Subject: Take-out robot for injection moulding machines

We supply automation to builders of injection moulding machines, who fit it to their presses before shipping. We need a three-axis traverse robot that takes mouldings out of the open mould, carries them sideways and lays them down flat. We expect to take 300 a year.

It bolts on top of the fixed platen, on four M16 threads 190 mm apart along the machine's axis and 360 mm across it. From the middle of those threads, the gripper's mounting face must cover 650 to 1,250 mm towards the moving platen. The gripper must reach 750 mm below the bolting face, rise at least 1 m and travel at least 1.8 m sideways. Nothing may stand more than 2.4 m above the bolting face, and the whole must stay under 350 kg for the platen and our hoist.

The payload is 6 kg with the gripper, its centre 100 mm out from the mounting face. The gripper faces the mould upright and must turn 90 degrees to lay the part down. It needs one vacuum line and one pressure line. With full load we want 1 m up or down within 1 s, 1.8 m sideways within 2.5 s, and a return to the same place within 0.2 mm. Presses run round the clock.

Supply is 220 V single phase, 2 kW at most, and air at 4.9 bar. The press connects by a Euromap 12 socket, and its fence keeps people out. If power fails, neither arm nor moulding may drop, and the mould must never close on the arm.

We understand that you can call on foundries, moulders, presswork, machining, laser cutting and folding, welding, extruders, heat treatment and coating, and on the usual catalogues for drives, pneumatics and controls.

## Design

**What the press and the moulding ask**

The fast lift sets the loads. I plan 15 m/s² at the gripper, so 6 kg presses with 6 × (9.8 + 15) = 150 N. At 2.25 m/s, 1 m then takes 1/2.25 + 2.25/15 = 0.6 s, which leaves time for settling.

I estimate 12.5 kg for the arm, 19 kg for the carriage that holds it and 62 kg for the cross carriage with its beam. With payload, 100 kg travels sideways. Fully extended, the worst tilting moments at the foot are about 3.1 kN m along the traverse and 1.0 kN m along the machine. The far bolts stand 385 and 213 mm from the tilting edges and share each moment in pairs, so the worst M16 bolt sees about 6.4 kN, against a proof load of about 91 kN in class 8.8.

**One long arm under a 2.4 m ceiling**

A telescopic arm would stand lower, but it needs a second guide and belt, and their play ends up at the gripper. The ceiling allows a single stage. The arm profile is 1,408 mm long, and with its end plate and screws the arm rises to 2.05 m. I give it 1,180 mm of stroke, so that different moulds and grippers fit. The gripper's pivot then runs from 348 mm above the bolting face to 832 mm below it.

**A traverse beam that mustn't twist**

The extended kick beam twists the traverse beam with about 640 N m at rest. An open section of the same wall has roughly a thousandth of a closed tube's twisting stiffness, so the beam is a 250 × 120 × 4 mm S235 tube. Over the 0.9 m beyond the pedestal it twists 0.0004 rad, or 0.5 mm at the arm, and 100 kg bends it 0.15 mm. Both return in every cycle. An 8 mm wall would add 61 kg and could break the mass limit.

The welded pedestal runs along under the beam for 1.3 m, and twelve M12 screws hold the two together. Two size 25 rails lie 190 mm apart on top. Welding warps the tube, so their pads are welded on first and then milled, with a shoulder for each rail.

**Three driven axes**

Every mould needs other positions, so all three linear axes get servo motors and toothed belts with steel cords.

- **Traverse:** the motor rides on the carriage and climbs along a fixed belt 2.9 m long. A loop driven from the beam's end would need more than 5 m. A 750 W motor, a 9:1 gearbox and a 28-tooth 8M pulley give 2.39 × 9 × 0.9 / 0.0357 = 543 N. Moving 100 kg at 3 m/s² takes 300 N.
- **Kick:** 400 W, 5:1 and 30 teeth of 5M give 239 N continuous and 717 N peak, against 228 N plus friction for 38 kg at 6 m/s². The motor sits at the beam's root, because on the carriage its weight would hang from the far end.
- **Vertical:** 750 W, 4:1 and 36 teeth give 300 N continuous and 900 N peak. Holding takes 18.5 × 9.8 = 181 N, and lifting at 15 m/s² takes 459 N.

At mid-shaft, the gearboxes' output bearings take 3,200 N on the traverse and vertical axes and 1,400 N on the kick. That is about twice the belt's peak pull or more, but the belts run 7 to 10 mm further out, and their preload pulls with both strands. Whether this needs an outer bearing must be worked out from the gearbox maker's curves.

**Reaching over the mould**

The kick beam is an 80 × 160 mm extrusion in 6063-T6. Loaded with 368 N about 1.14 m from its bracket, it sags 0.3 mm. Its 820 mm stroke brings the gripper's face from 573 to 1,393 mm from the foot's middle.

The arm is a 50 × 50 mm extrusion that carries its own size 20 rail through two blocks. This keeps it light, but at full depth it is soft. Along the kick, 3EI/L³ with L = 1,525 mm gives about 20 N/mm. Long kick moves are therefore made with the arm raised, and only short, gentle ones in the mould.

**Turning the part flat**

The turn has only two positions, so an air cylinder does it, and a fourth servo would only add weight at the arm's end. The lifted load pulls with 150 N × 128 mm = 19.2 N m. A 40 mm bore at 0.49 MPa pushes with 616 N on a 37 mm lever, which gives 22.8 N m. A 32 mm bore would give 14.6 N m and let the gripper sag. Two set screws against one hardened pin fix the positions, so the piston never reaches its caps.

**When something fails**

The vertical motor's 3.8 N m brake holds 3.8 × 4 / 0.0287 = 530 N against 181 N. The wrist's valve shuts both cylinder lines without power, and grip and vacuum stay on. A power cut can stop the compressor as well, and the ejector would then drain what air is left and let the moulding drop. The grip valve's supply and the vacuum line therefore each have a non-return valve. The vacuum line also has a 0.2 l reservoir and, after it, a valve that only under power cuts the gripper off and lets air in to release the part. The air's lock-out empties neither line, nor the wrist's cylinder. Before anyone works on the gripper, both lines must be released, the gripper propped and the cylinder vented. Vent valves for it aren't in the model yet. Two separate switches must see a steel flag on the arm before the press gets its signal to close, and a broken wire never reads as "arm up".

Each linear axis ends on elastomer buffers. The traverse brings ½ × 100 × 1.24² = 77 J to a 110 J buffer. Its motor's rotor, taken high at 1 kg and 25 mm radius, adds ½ × 0.00031 × 314² = 15 J, which makes 92 J. The arm brings 47 J plus 4 J from its weight and another 15 J from its rotor, 66 J in all. The kick's 55 J buffers would be too weak for that, so the arm has the 110 J size too. These are 10 mm longer and take 10 mm of stroke at each end. The upper one is wider than its block, so the buffers are ordered with a steel base. A traverse motor still pushing at its 1,629 N peak would pass 110 J after 11 mm of squeeze. The kick brings 43 J plus its rotor's, with little to spare either. Both drives must cut out before contact, or get larger buffers.

**Making 300 a year**

At this number, laser cutting, folding, sawing and milling need no more than simple jigs. The kick beam and the arm get extrusion dies, for roughly 500 and 420 m a year. A cast pedestal would need a pattern and would still have to be milled, so it is welded from plate. Most covers and the cabinet are folded DC01 sheet with clinch nuts, because 1.5 mm gives an M4 thread only two turns. Carriage plates are 6061-T6, faced on both sides, with a milled edge to align guide blocks. Rails, belts, motors, gearboxes, chains, pneumatics and controls are bought, except for one small input and output board and the air manifold at the wrist.

**Cables and air**

Three cable chains follow the three axes. The valves, the vacuum ejector and its reservoir ride in the box on the cross carriage, so a single air line runs through the first chain. Four tubes go on to the wrist: two for its cylinder, one for vacuum and one for pressure. They run down inside the arm. The cabinet hangs on the pedestal and has a filtered fan.

**Building and servicing**

Pedestal and beam come first, then rails, cabinet and cross carriage, with its belt laid round the wheels on the bench. The kick beam follows with its rails and drive as one unit on two dowels, then the kick carriage, arm, wrist, covers and chains. Each belt has jack screws for tensioning. A new traverse belt is taped to the old one and drawn through. For hoisting, M12 threads take eyebolts, and an M8 thread in each carriage takes a screw that locks it.

**Check against the brief**

- **Payload 6 kg at 100 mm:** 22.8 N m against 19.2 by calculation; how much of that margin the cylinder's friction takes is to be tested. Below about 0.41 MPa the wrist yields during a fast lift, so a pressure switch on the supply must be added.
- **Reach along the machine:** met, 573 to 1,393 mm against 650 to 1,250.
- **Depth, rise and sideways travel:** met, with 832, 1,180 and 2,000 mm against 750, 1,000 and 1,800.
- **Height:** met, below 2.1 m of the 2.4 even on the upper buffer.
- **Mass:** 270 to 300 kg by estimate, to be weighed.
- **Speed:** 0.6 s for 1 m and 1.9 s for 1.8 m by calculation; settling is to be tested.
- **Return within 0.2 mm:** to be tested. There are no linear scales, and the soft arm is the main doubt: 4 N bends it 0.2 mm at full depth. If it fails, the arm needs a stiffer section.
- **Turn of 90 degrees, vacuum and pressure lines:** met.
- **Supply:** 220 V and 4.9 bar are met. The motors' ratings add up to 1.9 kW and the 24 V supply takes up to 0.1 kW, so with losses all axes at full power exceed 2 kW. The controller must prevent that, and the 2 kW limit is to be tested over a full cycle.
- **M16 pattern and Euromap 12:** met.
- **Power failure and mould interlock:** arm and interlock are provided for. If the air supply fails too, the moulding is held only as long as the shut-in pressure and vacuum last. To be tested: how long the shut-in air holds the wrist, and how long the grip and vacuum last behind their non-return valves. The buyer has still to say how long they must.
- **Running round the clock:** to be tested. Gearboxes are sealed and the idler bearings are ordered with seals, as 6002-2RS, but the rails are open and have only wipers. The life of guides, belts and bearings is still to be calculated.

About 290 mm of the traverse rails, beyond the guide blocks' last position, stays unused, which costs length and mass.

design.py (build123d, millimetres) builds the pieces and their assembly, and ends with product, the parts list, where each made piece names the folder of its shop programs. Its other words: bodies: what moves as one, the first standing still; joins: how the copies of a body hold; joints: a tree, each at 0 in the pose drawn; stops: copies that meet at the end of a range; loops: pins that close a linkage; couples: gears, screws, belts and cables; cables: drawn only; order: each copy with the way it comes from, and how far; show: about six seconds of the product at work; stands: false if it is held, hung or bolted down; mounted: what a wall, door or bench holds; edge: stands at a table's edge; carries: the load of its use; yearly: how many are made in a year; spec: the ratings, loads, sizes and flows of such a product; drives: what moves each axis; tools: tool points with their payload. Part 1 of 5:

FILE: design.py
"""Three-axis servo traverse robot with an air flip wrist, for taking parts out of an injection moulding machine."""
import math
from functools import cache

from build123d import *


PX, NX, PY, NY, UP, DOWN = (1, 0, 0), (-1, 0, 0), (0, 1, 0), (0, -1, 0), (0, 0, 1), (0, 0, -1)

WORK = {"traverse": (0, 2000), "kick": (-410, 410), "vertical": (-250, 930)}  # toward the beam's free end, the kick beam's root, and the floor
RUN_OUT, LIMIT = {"traverse": 25, "kick": 30, "vertical": 10}, 5  # past each end of those: to the buffer, and to the limit switch
TRAVERSE, KICK, VERTICAL = ((low - RUN_OUT[axis], high + RUN_OUT[axis]) for axis, (low, high) in WORK.items())
FLIP = (0, 90)
LID_SWING = (0, 181)  # it falls back on a bumper on the hood

# ---- Sheet metal and threads
SKIN, GAUGE = 1.5, 2  # covers; trays and panels. The inside bend radius is one thickness unless given
PITCH = {3: 0.5, 4: 0.7, 5: 0.8, 6: 1, 8: 1.25, 10: 1.5, 12: 1.75}
CLEARANCE = {3: 3.4, 4: 4.5, 5: 5.5, 6: 6.6, 8: 9, 10: 11, 12: 13.5}
COUNTERBORE = {4: 8, 5: 10, 6: 11, 8: 15}
CAP_HEAD = {3: (5.5, 2.5), 4: (7, 3), 5: (8.5, 4), 6: (10, 5), 8: (13, 6), 10: (16, 8), 12: (18, 10)}  # head, key
BUTTON_HEAD = {3: (5.7, 2), 4: (7.6, 2.5), 5: (9.5, 3), 6: (10.5, 4)}
HEX_FLATS, HEX_HEAD = {4: 7, 5: 8, 6: 10, 8: 13}, 4  # the head of an M6
CLINCH = {3: (4.2, 6.3, 1.5), 4: (5.4, 7.9, 2), 5: (6.4, 8.7, 2), 6: (8.7, 11, 4)}  # self-clinching nuts: hole, body, height
DOWEL, SMALL_DOWEL = (10, 20), (6, 16)
DOWEL_FLOAT = 1  # a dowel's slot is that much longer than wide
EDGE_BREAK = 0.3  # on the cut edges of plates and sheets
TIGHT = {6: 5.98, 10: 9.96}  # reamed holes that alone hold a pin of that size
EYEBOLT, LOCK_SCREW = 12, 8  # threads for hoisting, and for screws that lock the carriages on their rails meanwhile

# ---- Profile rails, sizes 25 and 20
RAIL_PITCH = 60
RAIL25 = dict(w=23, h=22, waist=16.6, hole=7, head=11, sink=9, top=40, gap=5.5, block_w=48, block_l=84, steel_l=58, along=35, across=35, m=6, deep=8)
RAIL20 = dict(w=20, h=17.5, waist=14.6, hole=6, head=9.5, sink=8.5, top=30, gap=4.6, block_w=44, block_l=77.5, steel_l=50.5, along=36, across=32, m=5,
              deep=6)

# ---- Servo drives: 80 and 60 mm motor flanges on 90 and 70 mm planetary gearboxes
# radial: what the output bearings take at mid-shaft, in N, about twice the belt's peak pull. plane: from the face to the middle of the belt
FRAME90 = dict(side=90, body=66, adapter=38, spigot=68, circle=80, m=6, shaft=22, shaft_l=46, key=6, hub=38, washer=(28, 3), radial=3200, plane=33,
               motor=80, motor_spigot=70, motor_circle=90, motor_shaft=19, flange=8)
FRAME70 = dict(side=70, body=52, adapter=33, spigot=52, circle=62, m=5, shaft=16, shaft_l=36, key=5, hub=26, washer=(20, 2.5), radial=1400, plane=25,
               motor=60, motor_spigot=50, motor_circle=70, motor_shaft=14, flange=7)
FRAMES = {"traverse": FRAME90, "kick": FRAME70, "vertical": FRAME90}
HTD8 = dict(pitch=8, back=1.5, land=0.7, tooth=3.3, groove=(6, 3.5), idler=100)  # groove: in a jaw. idler: the least for the back of steel cords
HTD5 = dict(pitch=5, back=1.2, land=0.6, tooth=2.1, groove=(3.5, 2.2), idler=60)
BELTS = {"traverse": dict(HTD8, width=30, teeth=28), "kick": dict(HTD5, width=25, teeth=30), "vertical": dict(HTD5, width=30, teeth=36)}
MOTOR_L = {"traverse": 120, "kick": 105, "vertical": 160}
RATIO = {"traverse": 9, "kick": 5, "vertical": 4}
TORQUE = {"traverse": 2.39, "kick": 1.27, "vertical": 2.39}  # N m at 3000 rpm, three times that at peak
BELT_PLANE, IDLER_L = 37, 34  # from the drive's side of its plate to the middle of the belt; the gearbox is sunk by the difference
PULLEY_R = {axis: b["teeth"] * b["pitch"] / (2 * math.pi) for axis, b in BELTS.items()}  # pitch radii
IDLER_R = {axis: b["idler"] / 2 + b["back"] for axis, b in BELTS.items()}
BEARING_BORE, BEARING_D, BEARING_W = 15, 32, 9  # 6002-2RS, with seals
BEARING_SEAT = BEARING_D - 0.015  # N7, for a turning outer ring
COLLAR_D, COLLAR_L, JOURNAL_L = 19, 10, 37

# ---- End stops. Each buffer takes its axis's energy at full speed: 77 J on the traverse and 43 J on the kick, plus their rotors', and 66 J on the arm
BUFFERS = {"traverse": (40, 40, 110), "kick": (30, 30, 55)}  # diameter, length, joules; the arm has the traverse's
BUFFER_L, STUD = {axis: length for axis, (_, length, _) in BUFFERS.items()}, 12
STOP_LUG = dict(size=(26, 44, 40), buffer=23, grip=31, screws=((-10, -12), (-10, 12)))  # screws: from the foot of the struck face
STOP_BLOCK = dict(size=(56, 30, 34), buffer=19, grip=23.5, screws=((-25, 0), (-45, 0)))
BUMPER_D, BUMPER_L = 20, 15

# ---- Pedestal
FOOT_W, FOOT_L, FOOT_T, FOOT_Y = 236, 410, 16, 30
FOOT_HOLES = (190, 360, 18)  # M16 bolts into the press's platen
COLUMN_W, WALL_T, WEB_Y = 140, 8, (-155, 205)
TOP_T, TOP_Y = 12, (-1020, 290)  # faced after welding
SIDE_H = 350
SIDE_OUTLINE = [(222, 0), (222, 54, 60), (275, SIDE_H), (-1000, SIDE_H), (-1000, 242, 45), (-165, 109, 35), (-165, 0)]
SIDE_WINDOWS = [[(-237, 287, 6), (-450, 287, 25), (-450, 210, 25), (-237, 176, 6)],
                [(-604, 284, 6), (-712, 284, 14), (-712, 246, 14), (-604, 228, 6)]]
POSTS = [(-170, 170), (-170, 335), (-530, 235), (-530, 335)]  # y, z
POST_D, POST_L = 25, 65

# ---- Traverse beam
BEAM_W, BEAM_H, BEAM_T, BEAM_R = 250, 120, 4, 10
BEAM_Y = (-2440, 360)
BEAM_Z = FOOT_T + SIDE_H + TOP_T
BEAM_TOP = BEAM_Z + BEAM_H
BEAM_L, BEAM_MID = BEAM_Y[1] - BEAM_Y[0], sum(BEAM_Y) / 2
BOLT_X, BOLT_Y, BOLT_PITCH, BOLTS = 100, -375, 240, 6
SPRING_WASHER = (12.2, 21.1, 2.5)
NUT_BAR = (25, 1260, 12)
PAD_X, PAD_T, PAD_SHOULDER = (-17, 15), 5, 3.5  # from the rail's middle; each rail lies against a shoulder
PAD_L, PADS = 900, 3  # butted end to end under each rail
RAIL_X, RAIL_Y, RAIL_L, RAIL_Z = 95, -1060, 2680, BEAM_TOP + PAD_T
CAP_LAP, FREE_CAP, ROOT_CAP = 48, (24, 57), (38, 38)  # over the beam; beyond its end, at the bottom and at the top
BELT_X, BELT_Y, BELT_TEETH = 33, -1012, 342
BELT_L = BELT_TEETH * HTD8["pitch"]
JAW_L, JAW_T, JAW_Z, JAW_SCREW_Z, JAW_PLATE_T = 56, 20, (-19, 33), 25, 10  # heights from the belt's middle
JAW_HEAD, JACK_Z, JACK_GAP = (10, 12, 12), (-11, 11), 8  # the gap for the jacks' tips, the head's thickness, and how far it reaches across the belt
JAW_LEDGE, JAW_NECK = HTD8["land"] + HTD8["back"], 5  # as thick as the belt's back; what clears the teeth beside the neck
JAW_FOOT, FOOT_SCREW_X = (45, 16), 66
ANCHOR_T, ANCHOR_H, ANCHOR_STEP, ANCHOR_X, ANCHOR_PITCH = 20, 52, 20, (-28, 8, 28), 36
ANCHOR_Y = BELT_Y - BELT_L / 2 - sum(JAW_HEAD[:2]) - JACK_GAP - ANCHOR_T / 2
ANCHOR_PAD = (56, 44)
STOP_X, STOP_PAD, EYEBOLT_X = -8, ((-58, 26), 40, 8), -50
BOSS_D, BOSS_L, BOSS_YZ = 25, 12, (190, 458)  # on the beam's side, tapped for a further eyebolt
BULKHEAD_T = 5
TRAY_Y, TRAY_W, TRAY_H, TRAY_Z = (-2480, -1130), 82, 30, 365
BRACKET_Y, BRACKET_W, BRACKET_T, BRACKET_H = (-2350, -1780, -1210), 60, 5, 109
SWITCH_X, SWITCH_Y = 138, (-70, -35)
FLAG_L, FLAG_H = 30, 31  # the home flag is too short to cover both switches
FLAG_Y = SWITCH_Y[0] - WORK["traverse"][0] + LIMIT - FLAG_L / 2  # the first switch is the limit: it runs off a flag at each end
ZONE_Y = (SWITCH_Y[0] - WORK["traverse"][1] - LIMIT, -1100)  # both switches on: release zone

# ---- Cabinet
CAB_X, CAB_Y, CAB_Z = COLUMN_W / 2 + POST_L, -420, 97
CAB_W, CAB_L, CAB_H, CAB_LIP = 300, 600, 300, 25
CAB_FRONT, CAB_REAR = CAB_Y - CAB_L / 2, CAB_Y + CAB_L / 2
BACKPLATE, BACKPLATE_Y, BACKPLATE_GAP = (530, 270, 2.5), -415, 8  # it passes the fan's nuts on its way out
BACKPLATE_X = CAB_X + SKIN + BACKPLATE_GAP + BACKPLATE[2]
LOCK_WASHER, LUG_T, LUG_L = (5.3, 10, 0.6), 0.8, 22
GROMMET = (25, 215)  # of the earth leads, in the cabinet's floor
FAN_AT, FILTER_SIDE, FAN_SCREWS = (305, 240), 180, 105  # x, z; 120 mm fan
UNITS = {  # width, height, depth, and the places (y, z, upright) on the backplate
    "Servo drive 750 W": (55, 170, 160, [(-490, 268, True), (-425, 268, True)]),
    "Servo drive 400 W": (45, 170, 140, [(-365, 268, True)]),
    "Controller": (50, 170, 100, [(-305, 268, True)]),
    "Power supply": (30, 129, 97, [(-652, 192, True)]),
    "Mains filter": (45, 80, 40, [(-652, 325, True)]),
    "Breaker": (36, 80, 70, [(-480, 140, False)]),
    "Contactor": (45, 80, 85, [(-597, 210, True), (-597, 320, True)]),
    "Safety relay": (23, 100, 110, [(-556, 186, True)]),
    "Interlock relay": (23, 100, 110, [(-556, 316, True)]),
    "Braking resistor": (20, 130, 40, [(y, 268, True) for y in (-255, -228, -201)]),
    "Earth bar": (20, 190, 16, [(-300, 140, False)]),
}
EARTH_WAYS, EARTH_PITCH = 12, 15
HAN32 = dict(flange=(102, 57), cut_out=(74, 48), screws=(92, 42))  # the Han 32 A bulkhead housing of Euromap 12
REAR_UNITS = {  # x, z, and the screws' pitch across and up
    "Mains socket": (200, 150, (44, 0)), "Pendant socket": (270, 150, (44, 0)), "Press socket": (235, 225, HAN32["screws"]),
    "Filter regulator": (360, 300, (56, 0)),
}

# ---- Traverse carriage and riding box
PLATE_X, PLATE_Y, PLATE_T, PLATE_RIB = (-130, 152), (-86, 248), 16, 3  # the rib is the blocks' reference edge
PLATE_Z = RAIL_Z + RAIL25["top"]
DECK = PLATE_Z + PLATE_T
BLOCK_Y = (-40, 200)
BELT_Z = DECK - BELT_PLANE
DRIVE_XY, IDLER_PITCH, LOCK_Y = (-34.5, 81), 178, 100
BOX_X, BOX_Y, BOX_TOP, LID_SEAM, LID_R, LID_BACK = (-130, 388), (-86, 195), 888, 760, 40, 150
BOX_W, BOX_D, BOX_H = BOX_X[1] - BOX_X[0], BOX_Y[1] - BOX_Y[0], BOX_TOP - DECK
VENTS, VENT_PITCH, VENT_SIZE, VENT_LEAN = [(66, 800), (27, 641)], 29, (34, 13), 20  # y, z of two rows of five
DISPLAY_X, DISPLAY_Z, DISPLAY = (-70, -11), 663, 31
LATCH_X, CATCH_Z, HINGE_X, LID_REST = 135, 773, (0, 260), (130, 260)
LATCH = dict(t=1.5, tail=-57, base=-51, hook=29.5, wide=30, wire=2.5, pivot=10, eye=(-8, 7.4), top=18, holes=(-13, -44), swing=130)  # 90 x 30
LATCH_DRAW = 0.3  # the base stands that much too far from the catch, which springs the bail
HINGE = dict(long=50, leaf=20, t=1.2, knuckle=5, pin=2.6, holes=((-17, 9.9), (0, 12.9), (17, 9.9)))  # butt hinge 50 x 40
LEDGE_T, BOX_WEB_X = 3, 232  # the box's back is open beside its web, for the kick's drive
VALVES_XY, BOARD_XY, BOARD, BOARD_HOLES, STANDOFF_L = (62, 25), (335, 30), (140, 80, 1.6), (130, 70), 12
PLUG_Y, SIGNAL_PLUG_X, VALVE_PLUG_X, INPUTS, INPUT_PITCH = 32, -33, (54, 40, 26, 12), 8, 13  # on the I/O board
STOP_PLUG = (56, -3)
RESERVOIR, RESERVOIR_XY, RELEASE_X = (90, 48, 60), (-45, -10), -17  # for the vacuum; the release valve is screwed into its top
HOOD_X, HOOD_Z = (-120, 388), (570, 876)
HOOD_WAY, HOOD_WAY_AT = (60, 40, 12), (-50, 805)  # for the kick chain's lines

# ---- Kick beam
KICK_W, KICK_H, KICK_WALL, KICK_FACE_T, KICK_LAND = 80, 160, 4, 8, (12, 28)
KICK_X, KICK_Y, KICK_Z = (-1550, 140), 200, 685
KICK_BACK = KICK_Y + KICK_W
KICK_RAIL_X, KICK_RAIL_L, KICK_RAIL_Z = -800, 1280, (KICK_Z - 64, KICK_Z + 64)
FIELD_X, FIELD_T = (-1440, -135), 3  # what is left of the extruded face between the milled seats: its edges are the rails' shoulders
ROOT_X, ROOT_T, ROOT_FOOT = (-115, 95), 15, 68
KICK_BELT_Y, KICK_BELT_Z, KICK_DRIVE_X, RETURN_X = 227, 600, 185, -1590
MOTOR_PLATE_T, TIP_PLATE_T = 20, 15  # the motor plate lies half on the beam's face and half beyond its end
MOTOR_PLATE_OUTLINE = [(-86, -36, 5), (-45, -39), (40, -39, 10), (40, 40, 10), (-35, 162, 5), (-86, 162, 5)]
TIP_EDGE, TIP_SCREW_X, TAKE_UP = -1512, -1535, 8
TIP_SLOTS = [(TIP_SCREW_X - RETURN_X, z - KICK_BELT_Z) for z in KICK_RAIL_Z]
THICK_WASHER = (8.4, 21, 4)  # DIN 7349; it bridges a take-up slot under each screw
JACK_BLOCK, JACK_BLOCK_AT, JACK_PITCH, JACK_OFF = (20, 18, 54), (-1487, 682), 38, 10  # a ring spanner fits between the jacks and the beam
TIP_X, TIP_Y, TIP_Z, TIP_CHAMFER = (-1646, -1525), 165, 566, 32
KICK_STOP_Z, SIGHT_HOLE = (662, 708), (-535, 692, 18)  # x, z and diameter of the hole in the beam's face
SPARE_HOLES = [(-1462, 717), (-1445, 717), (-165, 655), (-148, 655)]  # M5
KICK_TRAY_X, KICK_TRAY_W, KICK_TRAY_Z = (-1515, -130), 64, 657.5

# ---- Kick carriage
SLIDE_T, SLIDE_RIB = 12, 2.5  # the rib is the arm blocks' reference edge
SLIDE_BACK = KICK_Y - RAIL25["top"]
SLIDE_Y = SLIDE_BACK - SLIDE_T
SLIDE_BLOCK_X = (-856, -705)
COVER_X, COVER_Y, COVER_Z, COVER_KNEE = (-778, -646), 80, (525, 938), (42, 665)
SLIDE_OUTLINE = [(-935, 520, 5), (-870, 520, 5), (-845, 545, 5), (-686, 545, 5), (COVER_X[1] - SKIN, 672), (COVER_X[1] - SKIN, COVER_Z[1] - SKIN, 5),
                 (-800, COVER_Z[1] - SKIN, 5), (-840, 842, 10), (-935, 842, 5), (-935, 730, 5), (-966, 730, 5), (-966, 667, 5), (-935, 667, 5)]
LIFT_XZ, LIFT_IDLER_Z, LIFT_BLOCK_Z = (-698, 821), (640, 732), (693, 777)
LIFT_BELT_X, LIFT_BELT_Y = -852, SLIDE_BACK - BELT_PLANE
STRIKER_X, UP_STOP_X, DOWN_STOP_X, LOCK_X = (-912, -663), -949, -814, -785
BELT_BAR, BELT_BAR_X, KICK_JAW_W, KICK_JAW_T = (80, 95, 15), -765, 50, 12
KICK_CHANNEL, KICK_GROOVE_COUNT = (BELTS["kick"]["width"] + 1, HTD5["back"] + HTD5["land"] + 0.2), 15
BELT_BAR_TOP = round(KICK_BELT_Z - PULLEY_R["kick"] - HTD5["back"] - 0.1, 1)
KICK_SWITCH_X, ARM_SWITCH_X, ARM_SWITCH_Z, LEAD_HOLE = -725, (-912, -886), 538, (-668, 885)
DOG_X = [KICK_SWITCH_X + end + way * 2 * LIMIT for end, way in zip(WORK["kick"], (-1, 1))]
JUNCTION, JUNCTION_XZ, JUNCTION_PLUGS = (72, 24, 18), (-786, 873), 4
SHELF_Z, SHELF_T, SHELF_X, UPRIGHT_TOP = 805.5, 4, (-982, -880), 990

# ---- Arm
ARM_W, ARM_WALL, ARM_BOSS, ARM_LAND, ARM_SCREWS = 50, 3, 12, (10, 14), 38
ARM_X, ARM_Z = -901, (365, 1773)
ARM_BACK = SLIDE_Y - RAIL20["top"]
ARM_Y, ARM_L, ARM_MID = ARM_BACK - ARM_W / 2, ARM_Z[1] - ARM_Z[0], sum(ARM_Z) / 2
ARM_RAIL_Z, ARM_BAND = (355, 1783), (30, 2.5)  # the rail lies in a groove that is milled through a band on the profile
ARM_RAIL_L = ARM_RAIL_Z[1] - ARM_RAIL_Z[0]
RAIL_WAY = RAIL20["w"] / 2 + 2  # half the width of the rail's notch in each end plate
ARM_BELT_Z, ARM_BELT_TEETH = 303, 289
ARM_BELT_L = ARM_BELT_TEETH * HTD5["pitch"]
ARM_TOP_T, ARM_FOOT_T = 20, 12  # the top plate lands on its buffer with an overhanging ear
ARM_JAW, ARM_JAW_PLATE_T, ARM_JAW_SCREWS = (18, 46, 35), 4, (35, 20)  # seven teeth under each plate
ARM_JAW_HEAD, ARM_JAW_NECK = (8, 9, 9), 4  # as the traverse jaw's
ARM_JACKS, HANG_X = 18, -10  # the screws' pitch; the lower jaw's screws
LIFT_FLAG_X, LIFT_FLAG_H = (-944, -920, -876), 60  # its foot's and its blade's left edge, and the right edge of both
STAY_X, STAY_W, STAY_H, STAY_T = -859, 64, 40, 20
SHIELD_X, SHIELD_DEEP, SHIELD_Z, SHIELD_SCREW_Z = (-922, -810), 19, 420, 8
SHIELD_Y = ARM_Y - ARM_W / 2 - STAY_T - SKIN
TUBE_SLOT, TUBE_SLOT_Z = (50, 22), (410, 1435)
HANGER_Z, HANGER_W = (1500, 1735), 46

# ---- Wrist
PIVOT, PIVOT_D, CRANK_PIN_D = (-955, 98), 12, 10  # x, z
BORE, ROD_D, STROKE, AIR_MPA = 40, 12, 70, 0.49
CRANK_R, CRANK_DROP, CRANK_W = 47, 37, 22  # the crank points that many degrees below the level
# Two set screws in the flip support meet one hardened pin and set the two positions; the piston stays 2 mm off each cap, in its air cushion
ANVIL_D, ANVIL_L, FLAT_STOP, FLAT_STOP_Y = 10, 70, (30, 18), 17  # the pin along and across the crank when the tool lies flat
EYE, EYE_PIN_D = (-922, 324), 10
HEAD_X, HEAD_W, HEAD_H, HEAD_SLOT = (-952, -892), 56, 42, (17, 27)
HEAD_TOP = ARM_Z[0] - ARM_FOOT_T
CHEEK_T, HUB_R = 8, 14
CHEEK_OUTLINE = [(2, 247, 3), (-3, 92, 60), (-HUB_R, 20, 30), (-HUB_R, -HUB_R, HUB_R - 0.5), (6, -HUB_R, HUB_R - 0.5), (32, 14, 20), (34, 62, 30),
                 (63, 92, 20), (66, 247, 3)]  # from the pivot
CHEEK_SCREWS, CHEEK_DOWELS = ((-22, -16), (-22, -34), (22, -16)), ((-10, -16), (22, -34))  # from the middle of the head's top
SUPPORT_W, SUPPORT_FACE, SUPPORT_BACK, SUPPORT_Z, SUPPORT_SLOT = HEAD_W - 2.2, -18, -6, (-30, 48), (22, 15)
FLIP_PLATE, FLIP_PLATE_Z, FLIP_SCREW_Y, SPANNER_HOLE = (10, 72, 100), 20, 17, 20
TOOL_HOLES, TOOL_PILOT, TOOL_DOWEL = (56, 44), 12, 5  # centred on the pivot, so that stripping a moulding doesn't fold the wrist
TOOL_OFFSET = 100  # from the face to the centre of the rated load
BARREL_W, BARREL, KNUCKLE, SHUT_L = 54, (25, 140), (14, 40), 187  # the barrel's ends from the rear eye; width and length; eye to eye
REED_X, REED_Z = 15, (48, 116)
MANIFOLD, MANIFOLD_AT, PORT_PITCH = (46, 20, 25), (-920, 248), 14

# ---- Cable chains: width, height, bend radius, links in the bend; the bend's centre and the last joints of the fixed and the moving end
END_LINK = 50
CHAINS = {
    "traverse": dict(w=72, h=36, r=85, links=6, droop=0.12, centre=(252, -1275, 470.5), fixed=(252, -1195, 385.5), moving=(252, -140, 618.5), out=NY,
                     rise=UP, bodies=("base", "traverse chain", "carriage"), colour="black plastic"),
    "kick": dict(w=50, h=32, r=70, links=6, droop=0, centre=(-1190, 312, 746), fixed=(-940, 312, 676), moving=(-940, 312, 826), out=NX, rise=UP,
                 bodies=("carriage", "kick chain", "slide"), colour="#6e7076 plastic"),
    "arm": dict(w=36, h=30, r=60, links=5, droop=0, centre=(-950, 131, 1720), fixed=(-950, 191, 930), moving=(-950, 71, 1555), out=UP, rise=NY,
                bodies=("slide", "arm chain", "arm"), colour="#6e7076 plastic"),
}
STANDING_LINKS, STANDING_PITCH = 7, 38  # the arm chain's links that never reach its bend


# ================================================================ Places
def frame(origin, z, x=None):
    return Plane(origin, x_dir=x, z_dir=z).location


def row(middle, pitch, count):
    return [middle + pitch * (k - (count - 1) / 2) for k in range(count)]


def rail_holes(middle, length):
    return row(middle, RAIL_PITCH, int((length - 16) // RAIL_PITCH) + 1)


def grid(a, b):
    return [(u, v) for u in (-a / 2, a / 2) for v in (-b / 2, b / 2)]


def square(circle):
    return grid(circle / math.sqrt(2), circle / math.sqrt(2))


def pair_or_grid(a, b):
    return grid(a, b) if b else [(u, 0) for u in row(0, a, 2)]


def on_crank(along, across, flipped=0):
    """The x and z, from the wrist's pivot, of a point of the crank."""
    x, _, z = Vector(along, 0, across).rotate(Axis.Y, CRANK_DROP - flipped)
    return x, z


def point(at, *local):
    return tuple((at * Pos(*local)).position)


def way_of(at, local):
    return tuple(round(v, 6) + 0.0 for v in Vector(point(at, *local)) - at.position)


def link_at(name, end, floor):
    """An end link: x away from the run, z from its floor inward. floor: 1 if that lies toward the moving run."""
    chain = CHAINS[name]
    return frame(chain[end], Vector(chain["rise"]) * -floor, Vector(chain["out"]) * -1)


FOOT_AT = Pos(0, FOOT_Y, 0)
SIDE_AT = [Pos(x, 0, FOOT_T) for x in (-COLUMN_W / 2, COLUMN_W / 2 - WALL_T)]
WEB_AT = [Pos(0, y, FOOT_T) for y in WEB_Y]
TOP_AT = Pos(0, sum(TOP_Y) / 2, BEAM_Z - TOP_T)
POST_AT = [frame((COLUMN_W / 2, y, z), PX) for y, z in POSTS]
BEAM_AT = Pos(0, BEAM_MID, BEAM_Z)
NUT_BAR_AT = [Pos(x, BOLT_Y, BEAM_Z + BEAM_T) for x in (-BOLT_X, BOLT_X)]
BOLT_AT = [frame((x, y, BEAM_Z - TOP_T), DOWN) for x in (-BOLT_X, BOLT_X) for y in row(BOLT_Y, BOLT_PITCH, BOLTS)]
PAD_AT = [Pos(x, y, BEAM_TOP) * Rot(0, 0, turn) for x, turn in ((RAIL_X, 0), (-RAIL_X, 180)) for y in row(RAIL_Y, PAD_L, PADS)]
JAW_Y = row(BELT_Y, BELT_L - JAW_L, 2)
JAW_AT = [Pos(BELT_X + HTD8["land"], y, BELT_Z) for y in JAW_Y]  # the free end's, which is jacked, and the root's
JAW_PLATE_AT = [Pos(BELT_X - HTD8["back"], y, BELT_Z) for y in JAW_Y]
ANCHOR_AT = Pos(BELT_X, ANCHOR_Y, RAIL_Z)
ANCHOR_PAD_AT = [Pos(BELT_X, ANCHOR_Y, BEAM_TOP), Pos(FOOT_SCREW_X, JAW_Y[1], BEAM_TOP) * Rot(0, 0, 90)]
CAP_AT = [Pos(0, BEAM_Y[0], BEAM_Z), Pos(0, BEAM_Y[1], BEAM_Z) * Rot(0, 0, 180)]
TRAY_X = CHAINS["traverse"]["centre"][0]
TRAY_AT = Pos(TRAY_X, sum(TRAY_Y) / 2, TRAY_Z)
BRACKET_AT = [Pos(BEAM_W / 2, y, TRAY_Z - BRACKET_T) for y in BRACKET_Y]
FLAG_AT, ZONE_AT = (Pos(BEAM_W / 2, y, RAIL_Z) for y in (FLAG_Y, sum(ZONE_Y) / 2))
BOSS_AT = frame((-BEAM_W / 2, *BOSS_YZ), NX)
BULKHEAD_AT = [Pos(0, y, BEAM_Z + BEAM_H / 2) for y in (BEAM_Y[0] + BULKHEAD_T, BEAM_Y[1])]
CAB_AT = Pos(CAB_X, CAB_Y, CAB_Z)
CAB_FRONT_AT, CAB_REAR_AT = Pos(CAB_X, CAB_FRONT, CAB_Z), Pos(CAB_X, CAB_REAR, CAB_Z)
DOOR_AT = Pos(CAB_X + CAB_W, CAB_Y, CAB_Z + CAB_H / 2)
BACKPLATE_AT = Pos(BACKPLATE_X, BACKPLATE_Y, CAB_Z + CAB_H / 2)
UNIT_AT = {name: [frame((BACKPLATE_X, y, z), PX, PY if upright else UP) for y, z, upright in places] for name, (_, _, _, places) in UNITS.items()}
REAR_AT = {name: frame((x, CAB_REAR, z), PY, PX) for name, (x, z, _) in REAR_UNITS.items()}
FILTER_AT, FAN_PLACE = frame((FAN_AT[0], CAB_FRONT, FAN_AT[1]), NY, PX), frame((FAN_AT[0], CAB_FRONT + GAUGE, FAN_AT[1]), PY, PX)
EARTH_STUDS = {  # one wire to each: the sheet, its thickness, and the place on it with x along the lug
    "backplate": ("Backplate", BACKPLATE[2], frame((BACKPLATE_X, -170, 250), PX, DOWN)),
    "cabinet": ("Cabinet body", SKIN, frame((340, -170, CAB_Z + SKIN), UP, NY)),
    "door": ("Cabinet door", SKIN, frame((CAB_X + CAB_W, -230, 190), NX, DOWN)),
    "box": ("Box floor", GAUGE, frame((270, 100, DECK + GAUGE), UP, NY)),
    "box to slide": ("Box floor", GAUGE, frame((250, 100, DECK + GAUGE), UP, NY)),
}
EARTH_SCREWS = {"foot": frame((84, -115, FOOT_T), UP, NY), "second foot": frame((104, -100, FOOT_T), UP, NY),
                "slide": frame((-750, SLIDE_BACK, 910), PY, NX)}
EARTH_AT = {**{name: at for name, (_, _, at) in EARTH_STUDS.items()}, **EARTH_SCREWS}
FAN_NUT_AT = [FAN_PLACE * Pos(u, v, 25) for u, v in grid(FAN_SCREWS, FAN_SCREWS)]
ENTRY_AT = frame((TRAY_X, CAB_FRONT, 362), NY, PX)

PLATE_AT = Pos(0, sum(BLOCK_Y) / 2, PLATE_Z)
DRIVE_AT = {  # on each gearbox's face, z along its output shaft
    "traverse": frame((*DRIVE_XY, BELT_Z + FRAME90["plane"]), DOWN, PX),
    "kick": frame((KICK_DRIVE_X, KICK_BELT_Y - FRAME70["plane"], KICK_BELT_Z), PY, UP),
    "vertical": frame((LIFT_XZ[0], LIFT_BELT_Y + FRAME90["plane"], LIFT_XZ[1]), NY, UP),
}
SINK = BELT_PLANE - FRAME90["plane"]
MOTOR_AT = {axis: at * Pos(0, 0, -FRAMES[axis]["body"] - FRAMES[axis]["adapter"]) for axis, at in DRIVE_AT.items()}
WASHER_AT = {axis: at * Pos(0, 0, FRAMES[axis]["shaft_l"] + 2) for axis, at in DRIVE_AT.items()}
IDLER_Y = row(DRIVE_XY[1], IDLER_PITCH, 2)
SHOULDER = BELT_PLANE - IDLER_L / 2
IDLER_AT = [  # on each pin's shoulder: two on the traverse, two on the vertical axis, and the kick's return pulley
    *[frame((BELT_X - IDLER_R["traverse"], y, DECK - SHOULDER), DOWN, PX) for y in IDLER_Y],
    *[frame((LIFT_BELT_X + IDLER_R["vertical"], SLIDE_BACK - SHOULDER, z), NY, PX) for z in LIFT_IDLER_Z],
    frame((RETURN_X, KICK_Y + COLLAR_L, KICK_BELT_Z), PY, PX),
]
BEARING_AT = [at * Pos(0, 0, z) for at in IDLER_AT for z in (0, IDLER_L - BEARING_W)]
RAIL_AT = [frame((x, RAIL_Y, RAIL_Z), UP, PY) for x in (-RAIL_X, RAIL_X)]
BLOCK_AT = [frame((x, y, RAIL_Z), UP, PY) for x in (-RAIL_X, RAIL_X) for y in BLOCK_Y]
KICK_RAIL_AT = [frame((KICK_RAIL_X, KICK_Y, z), NY, PX) for z in KICK_RAIL_Z]
KICK_BLOCK_AT = [frame((x, KICK_Y, z), NY, PX) for z in KICK_RAIL_Z for x in SLIDE_BLOCK_X]
ARM_RAIL_AT = frame((ARM_X, ARM_BACK, sum(ARM_RAIL_Z) / 2), PY, UP)
ARM_BLOCK_AT = [frame((ARM_X, ARM_BACK, z), PY, UP) for z in LIFT_BLOCK_Z]
FIELD_Y = KICK_Y - FIELD_T
STOP_LUG_AT = [  # x toward what strikes: the traverse's two stops, the arm's lower one, and the traverse carriage's strikers
    frame((STOP_X, PLATE_Y[0] - TRAVERSE[1] - BUFFER_L["traverse"], BEAM_TOP + STOP_PAD[2]), UP, PY),
    frame((STOP_X, PLATE_Y[1] - TRAVERSE[0] + BUFFER_L["traverse"], BEAM_TOP + STOP_PAD[2]), UP, NY),
    frame((DOWN_STOP_X, SLIDE_Y, ARM_Z[1] - VERTICAL[1] - BUFFER_L["traverse"]), NY, UP),
    *[frame((STOP_X, y, PLATE_Z), DOWN, way) for y, way in zip(PLATE_Y, (NY, PY))],
]
STOP_BLOCK_AT = [  # the kick's two stops, the arm's upper one, and the kick carriage's strikers
    frame((STRIKER_X[0] + KICK[0] - BUFFER_L["kick"], FIELD_Y, KICK_STOP_Z[0]), NY, PX),
    frame((STRIKER_X[1] + KICK[1] + BUFFER_L["kick"], FIELD_Y, KICK_STOP_Z[1]), NY, NX),
    frame((UP_STOP_X, SLIDE_Y - SLIDE_RIB, ARM_Z[0] - VERTICAL[0] + BUFFER_L["traverse"]), NY, DOWN),
    *[frame((x, SLIDE_BACK, z), PY, way) for x, z, way in zip(STRIKER_X, KICK_STOP_Z, (NX, PX))],
]
STOP_PAD_AT = [Pos(STOP_X, point(at, STOP_LUG["screws"][0][0], 0, 0)[1], BEAM_TOP) for at in STOP_LUG_AT[:2]]
ON_LUG, ON_BLOCK = (frame((0, 0, stop["buffer"]), PX) for stop in (STOP_LUG, STOP_BLOCK))
BUFFER_AT = {  # the arm's upper and lower one follow the traverse's two
    "traverse": [*[at * ON_LUG for at in STOP_LUG_AT[:2]], STOP_BLOCK_AT[2] * ON_BLOCK, STOP_LUG_AT[2] * ON_LUG],
    "kick": [at * ON_BLOCK for at in STOP_BLOCK_AT[:2]],
}
BUMPER_AT = Pos(*LID_REST, HOOD_Z[1])
ARM_DOG_Z = ARM_Z[1] + ARM_TOP_T / 2
SWITCH_AT = [  # under each lock nut, z toward the lead
    *[frame((SWITCH_X, y, DECK), UP) for y in SWITCH_Y],
    frame((KICK_SWITCH_X, SLIDE_Y, KICK_Z), NY),
    frame((DOWN_STOP_X, SLIDE_BACK, ARM_DOG_Z - WORK["vertical"][1] - 2 * LIMIT), PY),
    *[frame((x, SLIDE_BACK, ARM_SWITCH_Z), PY) for x in ARM_SWITCH_X],
]
SWITCH_GAP, DOG_H = 2, 6  # half the sensing range, set by the thread; the head of a dog screw
SWITCH_OUT = {  # from the nut to the sensing face. Those of the arm lie flush in the slide plate, where nothing can shear them
    "Traverse switch": DECK - RAIL_Z - SWITCH_GAP,
    "Kick switch": FIELD_Y - SLIDE_Y - DOG_H - SWITCH_GAP,
    "Lower limit switch": SLIDE_T,
    "Arm switch": SLIDE_T,
}
BOX_AT = Pos(BOX_X[0], BOX_Y[0], DECK)
BOX_BACK_AT, LID_AT = Pos(BOX_X[0], BOX_Y[1], DECK), Pos(BOX_X[0], BOX_Y[0], BOX_TOP)
HINGE_AT = [Pos(x, LID_BACK + 1, BOX_TOP) for x in HINGE_X]
LATCH_AT, CATCH_AT = (frame((LATCH_X, BOX_Y[0], z), NY, UP) for z in (CATCH_Z - LATCH["hook"] - LATCH_DRAW, CATCH_Z))
DISPLAY_AT = [frame((x, BOX_Y[0], DISPLAY_Z), NY, PX) for x in DISPLAY_X]
VALVES_AT = Pos(*VALVES_XY, DECK + GAUGE)
RESERVOIR_AT = Pos(*RESERVOIR_XY, DECK + GAUGE)
RELEASE_AT = RESERVOIR_AT * Pos(RELEASE_X, 0, RESERVOIR[2])
BOARD_AT = Pos(*BOARD_XY, DECK + STANDOFF_L) * Rot(0, 0, 90)
STANDOFF_AT = [BOARD_AT * Pos(u, v, -STANDOFF_L) for u, v in grid(*BOARD_HOLES)]
LEDGE_AT = Pos(TRAY_X, BOX_Y[0], CHAINS["traverse"]["moving"][2] - CHAINS["traverse"]["h"] / 2 - 0.5)
LEDGE_SCREWS = [(TRAY_X + u, 575) for u in (-25, 25)]
HOOD_AT = Pos(HOOD_X[0], KICK_BACK, HOOD_Z[0])
ROOT_AT = Pos(sum(ROOT_X) / 2, KICK_Y, DECK)
DOWEL_AT = [  # in the root bracket's joints with the kick beam and with the carriage plate
    *[frame((x, KICK_Y, z), PY) for x, z in zip(row(sum(ROOT_X) / 2, 116, 2), KICK_RAIL_Z)],
    *[Pos(x, 155, DECK) for x in row(sum(ROOT_X) / 2, 114, 2)],
]
KICK_AT = Pos(sum(KICK_X) / 2, KICK_Y, KICK_Z)
MOTOR_PLATE_AT, TIP_PLATE_AT = Pos(KICK_DRIVE_X, KICK_Y, KICK_BELT_Z), Pos(RETURN_X, KICK_Y, KICK_BELT_Z)
THICK_WASHER_AT = [frame((TIP_SCREW_X, KICK_Y - TIP_PLATE_T, z), NY) for z in KICK_RAIL_Z]
JACK_BLOCK_PLACE = Pos(JACK_BLOCK_AT[0], KICK_Y, JACK_BLOCK_AT[1])
JACK_NUT_AT = [JACK_BLOCK_PLACE * frame((JACK_BLOCK[0] / 2, -JACK_OFF, z), PX, UP) for z in row(0, JACK_PITCH, 2)]
TIP_WRAP_AT = Pos(TIP_X[0], TIP_Y + SKIN, TIP_Z)
TIP_CHEEK_AT = [Pos(TIP_X[0], y, TIP_Z) for y in (TIP_Y + SKIN, KICK_BACK + SKIN)]
TIP_H = KICK_Z + KICK_H / 2 + SKIN - TIP_Z
KICK_TRAY_AT = Pos(sum(KICK_TRAY_X) / 2, KICK_BACK, KICK_TRAY_Z)

SLIDE_AT = Pos(sum(SLIDE_BLOCK_X) / 2, SLIDE_BACK, KICK_Z)
BELT_BAR_AT, KICK_JAW_AT = Pos(BELT_BAR_X, SLIDE_BACK, BELT_BAR_TOP), Pos(BELT_BAR_X, KICK_BELT_Y, BELT_BAR_TOP)
SHELF_AT = Pos(SHELF_X[0], SLIDE_BACK, SHELF_Z)
JUNCTION_AT = frame((JUNCTION_XZ[0], SLIDE_BACK, JUNCTION_XZ[1]), PY, PX)
COVER_AT = Pos(COVER_X[0], COVER_Y, COVER_Z[0])

ARM_AT = Pos(ARM_X, ARM_Y, ARM_MID)
ARM_TOP_AT, ARM_FOOT_AT = Pos(ARM_X, ARM_Y, ARM_Z[1]), Pos(ARM_X, ARM_Y, HEAD_TOP)
ARM_JAW_Z = row(ARM_BELT_Z + ARM_BELT_L / 2, ARM_BELT_L - ARM_JAW[2], 2)
ARM_JAW_AT = [Pos(LIFT_BELT_X - HTD5["land"], LIFT_BELT_Y, z) for z in ARM_JAW_Z]  # the lower one, and the upper one, which is jacked
ARM_JAW_PLATE_AT = [Pos(LIFT_BELT_X + HTD5["back"], LIFT_BELT_Y, z) for z in ARM_JAW_Z]
ARM_NUT_AT = [frame((LIFT_BELT_X, y, ARM_BELT_Z + ARM_BELT_L + sum(ARM_JAW_HEAD[:2])), UP, PX) for y in row(LIFT_BELT_Y, ARM_JACKS, 2)]
TUBE_SLOT_AT = [frame((ARM_X - ARM_W / 2, ARM_Y, z), PX, UP) for z in TUBE_SLOT_Z]
SHIELD_AT = Pos(sum(SHIELD_X) / 2, SHIELD_Y, SHIELD_Z)
STAY_AT = Pos(STAY_X, SHIELD_Y + SKIN, SHIELD_Z + STAY_H / 2)
HANGER_Y = CHAINS["arm"]["moving"][1] - CHAINS["arm"]["h"] / 2 - 0.5 - GAUGE
HANGER_AT = Pos(ARM_X - ARM_W / 2, HANGER_Y, HANGER_Z[0])
HEAD_AT = Pos(sum(HEAD_X) / 2, ARM_Y, HEAD_TOP)
WRIST_AT = Pos(PIVOT[0], ARM_Y, PIVOT[1])
CHEEK_FACE = HEAD_W / 2 + CHEEK_T
CHEEK_AT = [WRIST_AT * Pos(0, y, 0) for y in (-HEAD_W / 2, CHEEK_FACE)]
BUSH_AT = [WRIST_AT * frame((0, w * SUPPORT_W / 2, 0), (0, w, 0)) for w in (-1, 1)]
FLIP_PLATE_AT = WRIST_AT * Pos(SUPPORT_FACE, 0, FLIP_PLATE_Z)
TOOL_AT = point(WRIST_AT, SUPPORT_FACE - FLIP_PLATE[0] - TOOL_OFFSET, 0, 0)
CRANK, ANVIL = on_crank(CRANK_R, 0), on_crank(*FLAT_STOP, FLIP[1])
CRANK_AT = point(WRIST_AT, CRANK[0], 0, CRANK[1])
ANVIL_AT = WRIST_AT * frame((ANVIL[0], -ANVIL_L / 2, ANVIL[1]), PY)
CRANK_PLACE = WRIST_AT * Rot(0, CRANK_DROP, 0)  # x along the crank, z across it
STOP_NUT_AT = [WRIST_AT * frame((SUPPORT_FACE, 0, ANVIL[1]), NX, UP), CRANK_PLACE * frame((FLAT_STOP[0], FLAT_STOP_Y, -CRANK_W / 2), DOWN, PY)]
SMALL_DOWEL_AT = {  # in the middle of each, z the way that it is put in from
    "head": [HEAD_AT * frame((w * ARM_SCREWS / 2, w * ARM_SCREWS / 2, 0), DOWN) for w in (-1, 1)],
    "cheeks": [HEAD_AT * frame((x, w * HEAD_W / 2, z), (0, w, 0)) for w in (-1, 1) for x, z in CHEEK_DOWELS],
    "flip plate": [WRIST_AT * frame((SUPPORT_FACE + 1, w * FLIP_SCREW_Y, 12), NX) for w in (-1, 1)],
}
ROD = Vector(CRANK_AT) - Vector(EYE[0], ARM_Y, EYE[1])
ROD_L, ROD_WAY = ROD.length, ROD.normalized()
CYLINDER_AT = frame((EYE[0], ARM_Y, EYE[1]), ROD_WAY, NY)  # z along the rod, y toward the ports
PORT_Z = (BARREL[0] + 8, BARREL[1] - 8)
THROTTLE_AT = [CYLINDER_AT * frame((0, BARREL_W / 2, z), PY, DOWN) for z in PORT_Z]
LIFT_FLAG_AT = Pos(MANIFOLD_AT[0], ARM_Y + CHEEK_FACE, MANIFOLD_AT[1])
MANIFOLD_PLACE = Pos(MANIFOLD_AT[0], ARM_Y - CHEEK_FACE, MANIFOLD_AT[1])
FITTING_AT = [MANIFOLD_PLACE * frame((x, -MANIFOLD[1] / 2, way * MANIFOLD[2] / 2), (0, 0, way)) for way in (1, -1) for x in row(0, PORT_PITCH, 2)]
LINK_AT = {
    "traverse": [link_at("traverse", "fixed", -1), link_at("traverse", "moving", -1)],
    "kick": [link_at("kick", "fixed", -1), link_at("kick", "moving", -1)],
    "arm": [link_at("arm", "fixed", -1), link_at("arm", "moving", 1)],
}
BEND_AT = {name: frame(c["centre"], Vector(c["out"]).cross(Vector(c["rise"])), c["out"]) for name, c in CHAINS.items()}
TRAVERSE_BELT_AT = frame((BELT_X, BELT_Y, BELT_Z), UP, PY)
TRAVERSE_LOOP_AT = frame((BELT_X, DRIVE_XY[1], BELT_Z), UP, PY)
ARM_BELT_AT = frame((LIFT_BELT_X, LIFT_BELT_Y, ARM_BELT_Z + ARM_BELT_L / 2), PY, UP)
ARM_LOOP_AT = frame((LIFT_BELT_X, LIFT_BELT_Y, LIFT_XZ[1]), PY, UP)
BIGHTS = {  # the idlers along the belt, and the pulley across it
    "traverse": ([y - DRIVE_XY[1] for y in IDLER_Y], BELT_X - DRIVE_XY[0]),
    "vertical": ([z - LIFT_XZ[1] for z in LIFT_IDLER_Z], LIFT_XZ[0] - LIFT_BELT_X),
}
KICK_BELT_AT = frame((KICK_DRIVE_X, KICK_BELT_Y, KICK_BELT_Z), NY, PX)


# ================================================================ Screws
def seats(way, points):
    """Screws that point one way, by the middles of the faces that their heads bear on."""
    return [frame(p, Vector(way) * -1) for p in points]


def seats_on(places, way, points):
    return [at * seat for at in places for seat in seats(way, points)]


def block_seats(places, rail, grip):
    return seats_on(places, DOWN, [(u, v, rail["top"] + grip) for u, v in grid(rail["along"], rail["across"])])


def rail_seats(places, rail, length):
    return seats_on(places, DOWN, [(x, 0, rail["h"] - rail["sink"]) for x in rail_holes(0, length)])


def stop_seats(places, stop):
    return seats_on(places, DOWN, [(x, y, stop["grip"]) for x, y in stop["screws"]])


def link_seats(name, end):
    return seats_on([LINK_AT[name][end]], DOWN, [(36, y, 2.5 - CHAINS[name]["h"] / 2) for y in row(0, CHAINS[name]["w"] - 20, 2)])


def drive_fixings(axis, body, grip, gear, motor, end):
    f = FRAMES[axis]
    return {
        f"{axis} gearbox": (body, gear, seats_on([DRIVE_AT[axis]], DOWN, [(u, v, grip) for u, v in square(f["circle"])])),
        f"{axis} motor": (body, motor, seats_on([MOTOR_AT[axis]], UP, [(u, v, -f["flange"]) for u, v in square(f["motor_circle"])])),
        f"{axis} pulley": (f"{axis} pulley", end, seats_on([WASHER_AT[axis]], DOWN, [(0, 0, f["washer"][1])])),
    }


def idler_seats(places, grip=SHOULDER):
    return seats_on(places, UP, [(0, 0, -grip)])


def earth_seats(*names):
    return seats_on([EARTH_AT[name] for name in names], DOWN, [(0, 0, LOCK_WASHER[2] + LUG_T)])


def hinge_seats(side):
    return seats_on(HINGE_AT, DOWN, [(x, side * y, HINGE["t"] + 0.5) for x, y in HINGE["holes"]])


# Every screw on a carriage, a pulley or the arm goes in with medium thread locker
FIXINGS = {  # the body that carries them, the screw, and its seats. The holes of the pieces follow from this list
    "beam": ("base", "Screw M12x35", [at * Pos(0, 0, SPRING_WASHER[2]) for at in BOLT_AT]),
    "foot earth": ("base", "Screw M5x12", earth_seats("foot", "second foot")),
    "traverse rails": ("base", "Screw M6x25", rail_seats(RAIL_AT, RAIL25, RAIL_L)),
    "anchor": ("base", "Screw M8x30", seats_on([ANCHOR_AT], DOWN, [(x, 0, ANCHOR_STEP) for x in row(0, ANCHOR_PITCH, 2)])),
    "root jaw": ("base", "Screw M8x25", seats_on(ANCHOR_PAD_AT[1:], DOWN, [(x, 0, PAD_T + JAW_FOOT[1]) for x in row(0, ANCHOR_PITCH, 2)])),
    "traverse jaws": ("base", "Screw M6x16", seats_on(JAW_PLATE_AT, PX, [(6.5 - JAW_PLATE_T, y, JAW_SCREW_Z) for y in row(0, 4 * HTD8["pitch"], 2)])),
    # Two screws pull the jaw in the plane of the belt's cords; a third pushes back between them, which preloads and locks all three
    "traverse jacks": ("base", "Screw M8x45", seats(PY, [(BELT_X, ANCHOR_Y - ANCHOR_T / 2, BELT_Z + z) for z in JACK_Z])),
    "jack lock": ("base", "Set screw M6x25", seats(PY, [(BELT_X, ANCHOR_Y + ANCHOR_T / 2 + JACK_GAP - 25, BELT_Z)])),
    "traverse stops": ("base", "Screw M8x45", stop_seats(STOP_LUG_AT[:2], STOP_LUG)),
    "caps": ("base", "Button screw M4x6", seats_on(CAP_AT, UP, [(x, 28, -SKIN) for x in (-80, 80)])),
    "tray": ("base", "Screw M4x10", seats_on(BRACKET_AT, NX, [(BRACKET_T, y, z) for y in (-18, 18) for z in (59, 94)])),
    "flags": ("base", "Button screw M4x6", seats_on([FLAG_AT], NX, [(GAUGE, y, -22) for y in (-8, 8)])),
    "zone flag": ("base", "Button screw M4x6", seats_on([ZONE_AT], NX, [(GAUGE, y, -22) for y in row(0, 240, 5)])),
    "cabinet": ("base", "Screw M8x25", seats(NX, [(BACKPLATE_X, y, z) for y, z in POSTS])),
    "units": ("base", "Button screw M4x8",
              [s for name, (_, h, _, _) in UNITS.items() for s in seats_on(UNIT_AT[name], DOWN, [(0, y, 2) for y in row(0, h + 12, 2)])]),
    "fan": ("base", "Screw M4x40", seats_on([FILTER_AT], DOWN, [(u, v, 4) for u, v in grid(FAN_SCREWS, FAN_SCREWS)])),
    "entry": ("base", "Button screw M4x8", seats_on([ENTRY_AT], DOWN, [(x, 0, 3) for x in (-42, 42)])),
    "sockets": ("base", "Button screw M4x8",
                [s for name, (_, _, apart) in REAR_UNITS.items() for s in seats_on([REAR_AT[name]], DOWN, [(*p, 3) for p in pair_or_grid(*apart)])]),
    "door": ("base", "Button screw M4x6", seats_on([DOOR_AT], NX, [(SKIN, y, z) for y in row(0, CAB_L - 32, 2) for z in row(0, 115, 3)])),
    "traverse chain foot": ("base", "Button screw M4x8", link_seats("traverse", 0)),
    "traverse blocks": ("carriage", "Screw M6x16", block_seats(BLOCK_AT, RAIL25, PLATE_T - 7)),
    **drive_fixings("traverse", "carriage", PLATE_T - SINK - 7, "Screw M6x16", "Screw M6x20", "Button screw M6x16"),
    "traverse idlers": ("carriage", "Countersunk screw M8x25", idler_seats(IDLER_AT[:2])),
    "traverse strikers": ("carriage", "Screw M8x45", stop_seats(STOP_LUG_AT[3:], STOP_LUG)),
    "root foot": ("carriage", "Screw M10x30", seats(DOWN, [(x, y, DECK + ROOT_T) for x in row(sum(ROOT_X) / 2, 57, 4) for y in (143, 167)])),
    "root wall": ("carriage", "Screw M8x25", seats(PY, [(x, KICK_Y - ROOT_T, z) for x in row(sum(ROOT_X) / 2, 58, 4) for z in KICK_RAIL_Z])),

    "kick rails": ("carriage", "Screw M6x25", rail_seats(KICK_RAIL_AT, RAIL25, KICK_RAIL_L)),
    "kick stops": ("carriage", "Screw M8x35", stop_seats(STOP_BLOCK_AT[:2], STOP_BLOCK)),
    "dogs": ("carriage", "Screw M6x8", seats(PY, [(x, FIELD_Y, KICK_Z) for x in DOG_X])),
    "motor plate": ("carriage", "Screw M8x20", seats(PY, [(x, KICK_Y - MOTOR_PLATE_T / 2, z) for x in (111, 129) for z in KICK_RAIL_Z])),
    **drive_fixings("kick", "carriage", KICK_Y + MOTOR_PLATE_T / 2 - DRIVE_AT["kick"].position.Y, "Countersunk screw M5x20", "Screw M5x16",
                    "Screw M5x16"),
    "tip plate": ("carriage", "Screw M8x30", [at * Pos(0, 0, THICK_WASHER[2]) for at in THICK_WASHER_AT]),
    "return pulley": ("carriage", "Countersunk screw M8x30", idler_seats(IDLER_AT[4:], COLLAR_L + TIP_PLATE_T)),
    "jack block": ("carriage", "Screw M5x30", seats_on([JACK_BLOCK_PLACE], PY, [(0, -JACK_BLOCK[1], z) for z in (-7, 7)])),
    "kick jacks": ("carriage", "Hex screw M6x45", [at * Pos(0, 0, TIP_EDGE + 45 - at.position.X) for at in JACK_NUT_AT]),
    "tip cover top": ("carriage", "Button screw M4x6", seats(DOWN, [(TIP_SCREW_X, y, TIP_Z + TIP_H) for y in (225, 262)])),
    "kick tray": ("carriage", "Button screw M4x6", seats_on([KICK_TRAY_AT], NY, [(x, GAUGE, 50) for x in row(0, 260, 6)])),
    "hood": ("carriage", "Button screw M4x6", seats(NY, [(x, KICK_BACK + SKIN, z) for x in (-90, 120) for z in KICK_RAIL_Z])),
    "box": ("carriage", "Button screw M5x10", seats(DOWN, [(x, y, DECK + GAUGE) for x, y in ((-45, -62), (-105, 106), (120, 20), (120, 110))])),
    "valves": ("carriage", "Screw M5x35", seats_on([VALVES_AT], DOWN, [(0, y, 25) for y in (-47, 47)])),
    "reservoir": ("carriage", "Screw M5x12", seats_on([RESERVOIR_AT], DOWN, [(0, y, 3) for y in (-30, 30)])),
    "board": ("carriage", "Button screw M3x6", seats_on([BOARD_AT], DOWN, [(u, v, BOARD[2]) for u, v in grid(*BOARD_HOLES)])),
    "ledge": ("carriage", "Button screw M5x8", seats(PY, [(x, BOX_Y[0] - LEDGE_T, z) for x, z in LEDGE_SCREWS])),
    "fixed leaves": ("carriage", "Countersunk screw M3x6", hinge_seats(1)),
    "lid leaves": ("lid", "Countersunk screw M3x6", hinge_seats(-1)),
    "latch": ("carriage", "Button screw M4x6", seats_on([LATCH_AT], DOWN, [(x, 0, LATCH["t"]) for x in LATCH["holes"]])),
    "catch": ("lid", "Button screw M4x6", seats_on([CATCH_AT], DOWN, [(11, y, LATCH["t"]) for y in (-9, 9)])),
    "traverse chain head": ("carriage", "Button screw M4x8", link_seats("traverse", 1)),
    "kick chain foot": ("carriage", "Button screw M4x8", link_seats("kick", 0)),
    "kick blocks": ("slide", "Screw M6x12", block_seats(KICK_BLOCK_AT, RAIL25, SLIDE_T - 6.5)),
    "arm blocks": ("slide", "Screw M5x12", block_seats(ARM_BLOCK_AT, RAIL20, SLIDE_T - 5.5)),
    **drive_fixings("vertical", "slide", SLIDE_T - SINK, "Screw M6x20", "Screw M6x20", "Button screw M6x16"),
    "vertical idlers": ("slide", "Countersunk screw M8x25", idler_seats(IDLER_AT[2:4])),
    "upper stop": ("slide", "Screw M8x35", stop_seats(STOP_BLOCK_AT[2:3], STOP_BLOCK)),
    "lower stop": ("slide", "Screw M8x45", stop_seats(STOP_LUG_AT[2:3], STOP_LUG)),
    "kick strikers": ("slide", "Screw M8x35", stop_seats(STOP_BLOCK_AT[3:], STOP_BLOCK)),
    "belt bar": ("slide", "Screw M6x25", seats_on([BELT_BAR_AT], PY, [(x, -SLIDE_T, -BELT_BAR[2] / 2) for x in (-25, 25)])),
    "kick jaw": ("slide", "Screw M5x25", seats_on([KICK_JAW_AT], UP, [(u, v, -BELT_BAR[2]) for u, v in grid(60, 38)])),
    "junction": ("slide", "Screw M4x25", seats_on([JUNCTION_AT], DOWN, [(x, 0, JUNCTION[2]) for x in row(0, JUNCTION[0] - 12, 2)])),
    "slide earth": ("slide", "Screw M5x12", earth_seats("slide")),
    "shelf": ("slide", "Screw M5x12", seats(NY, [(x, SLIDE_BACK + SHELF_T, 828) for x in (-920, -892)])),
    "carriage cover": ("slide", "Button screw M4x8",
                       seats(DOWN, [(x, SLIDE_Y + SLIDE_T / 2, COVER_Z[1]) for x in (-760, -665)])
                       + seats(NX, [(COVER_X[1], SLIDE_Y + SLIDE_T / 2, z) for z in (750, 900)])),
    "kick chain head": ("slide", "Button screw M4x8", link_seats("kick", 1)),
    "arm chain foot": ("slide", "Button screw M4x8", link_seats("arm", 0)),
    "arm rail": ("arm", "Screw M5x16", rail_seats([ARM_RAIL_AT], RAIL20, ARM_RAIL_L)),
    "arm top": ("arm", "Screw M6x40", seats_on([ARM_TOP_AT], DOWN, [(u, v, ARM_TOP_T) for u, v in grid(ARM_SCREWS, ARM_SCREWS)])),
    "arm foot": ("arm", "Screw M6x20", seats_on([ARM_FOOT_AT], UP, [(u, v, 6.5) for u, v in grid(ARM_SCREWS, ARM_SCREWS)])),
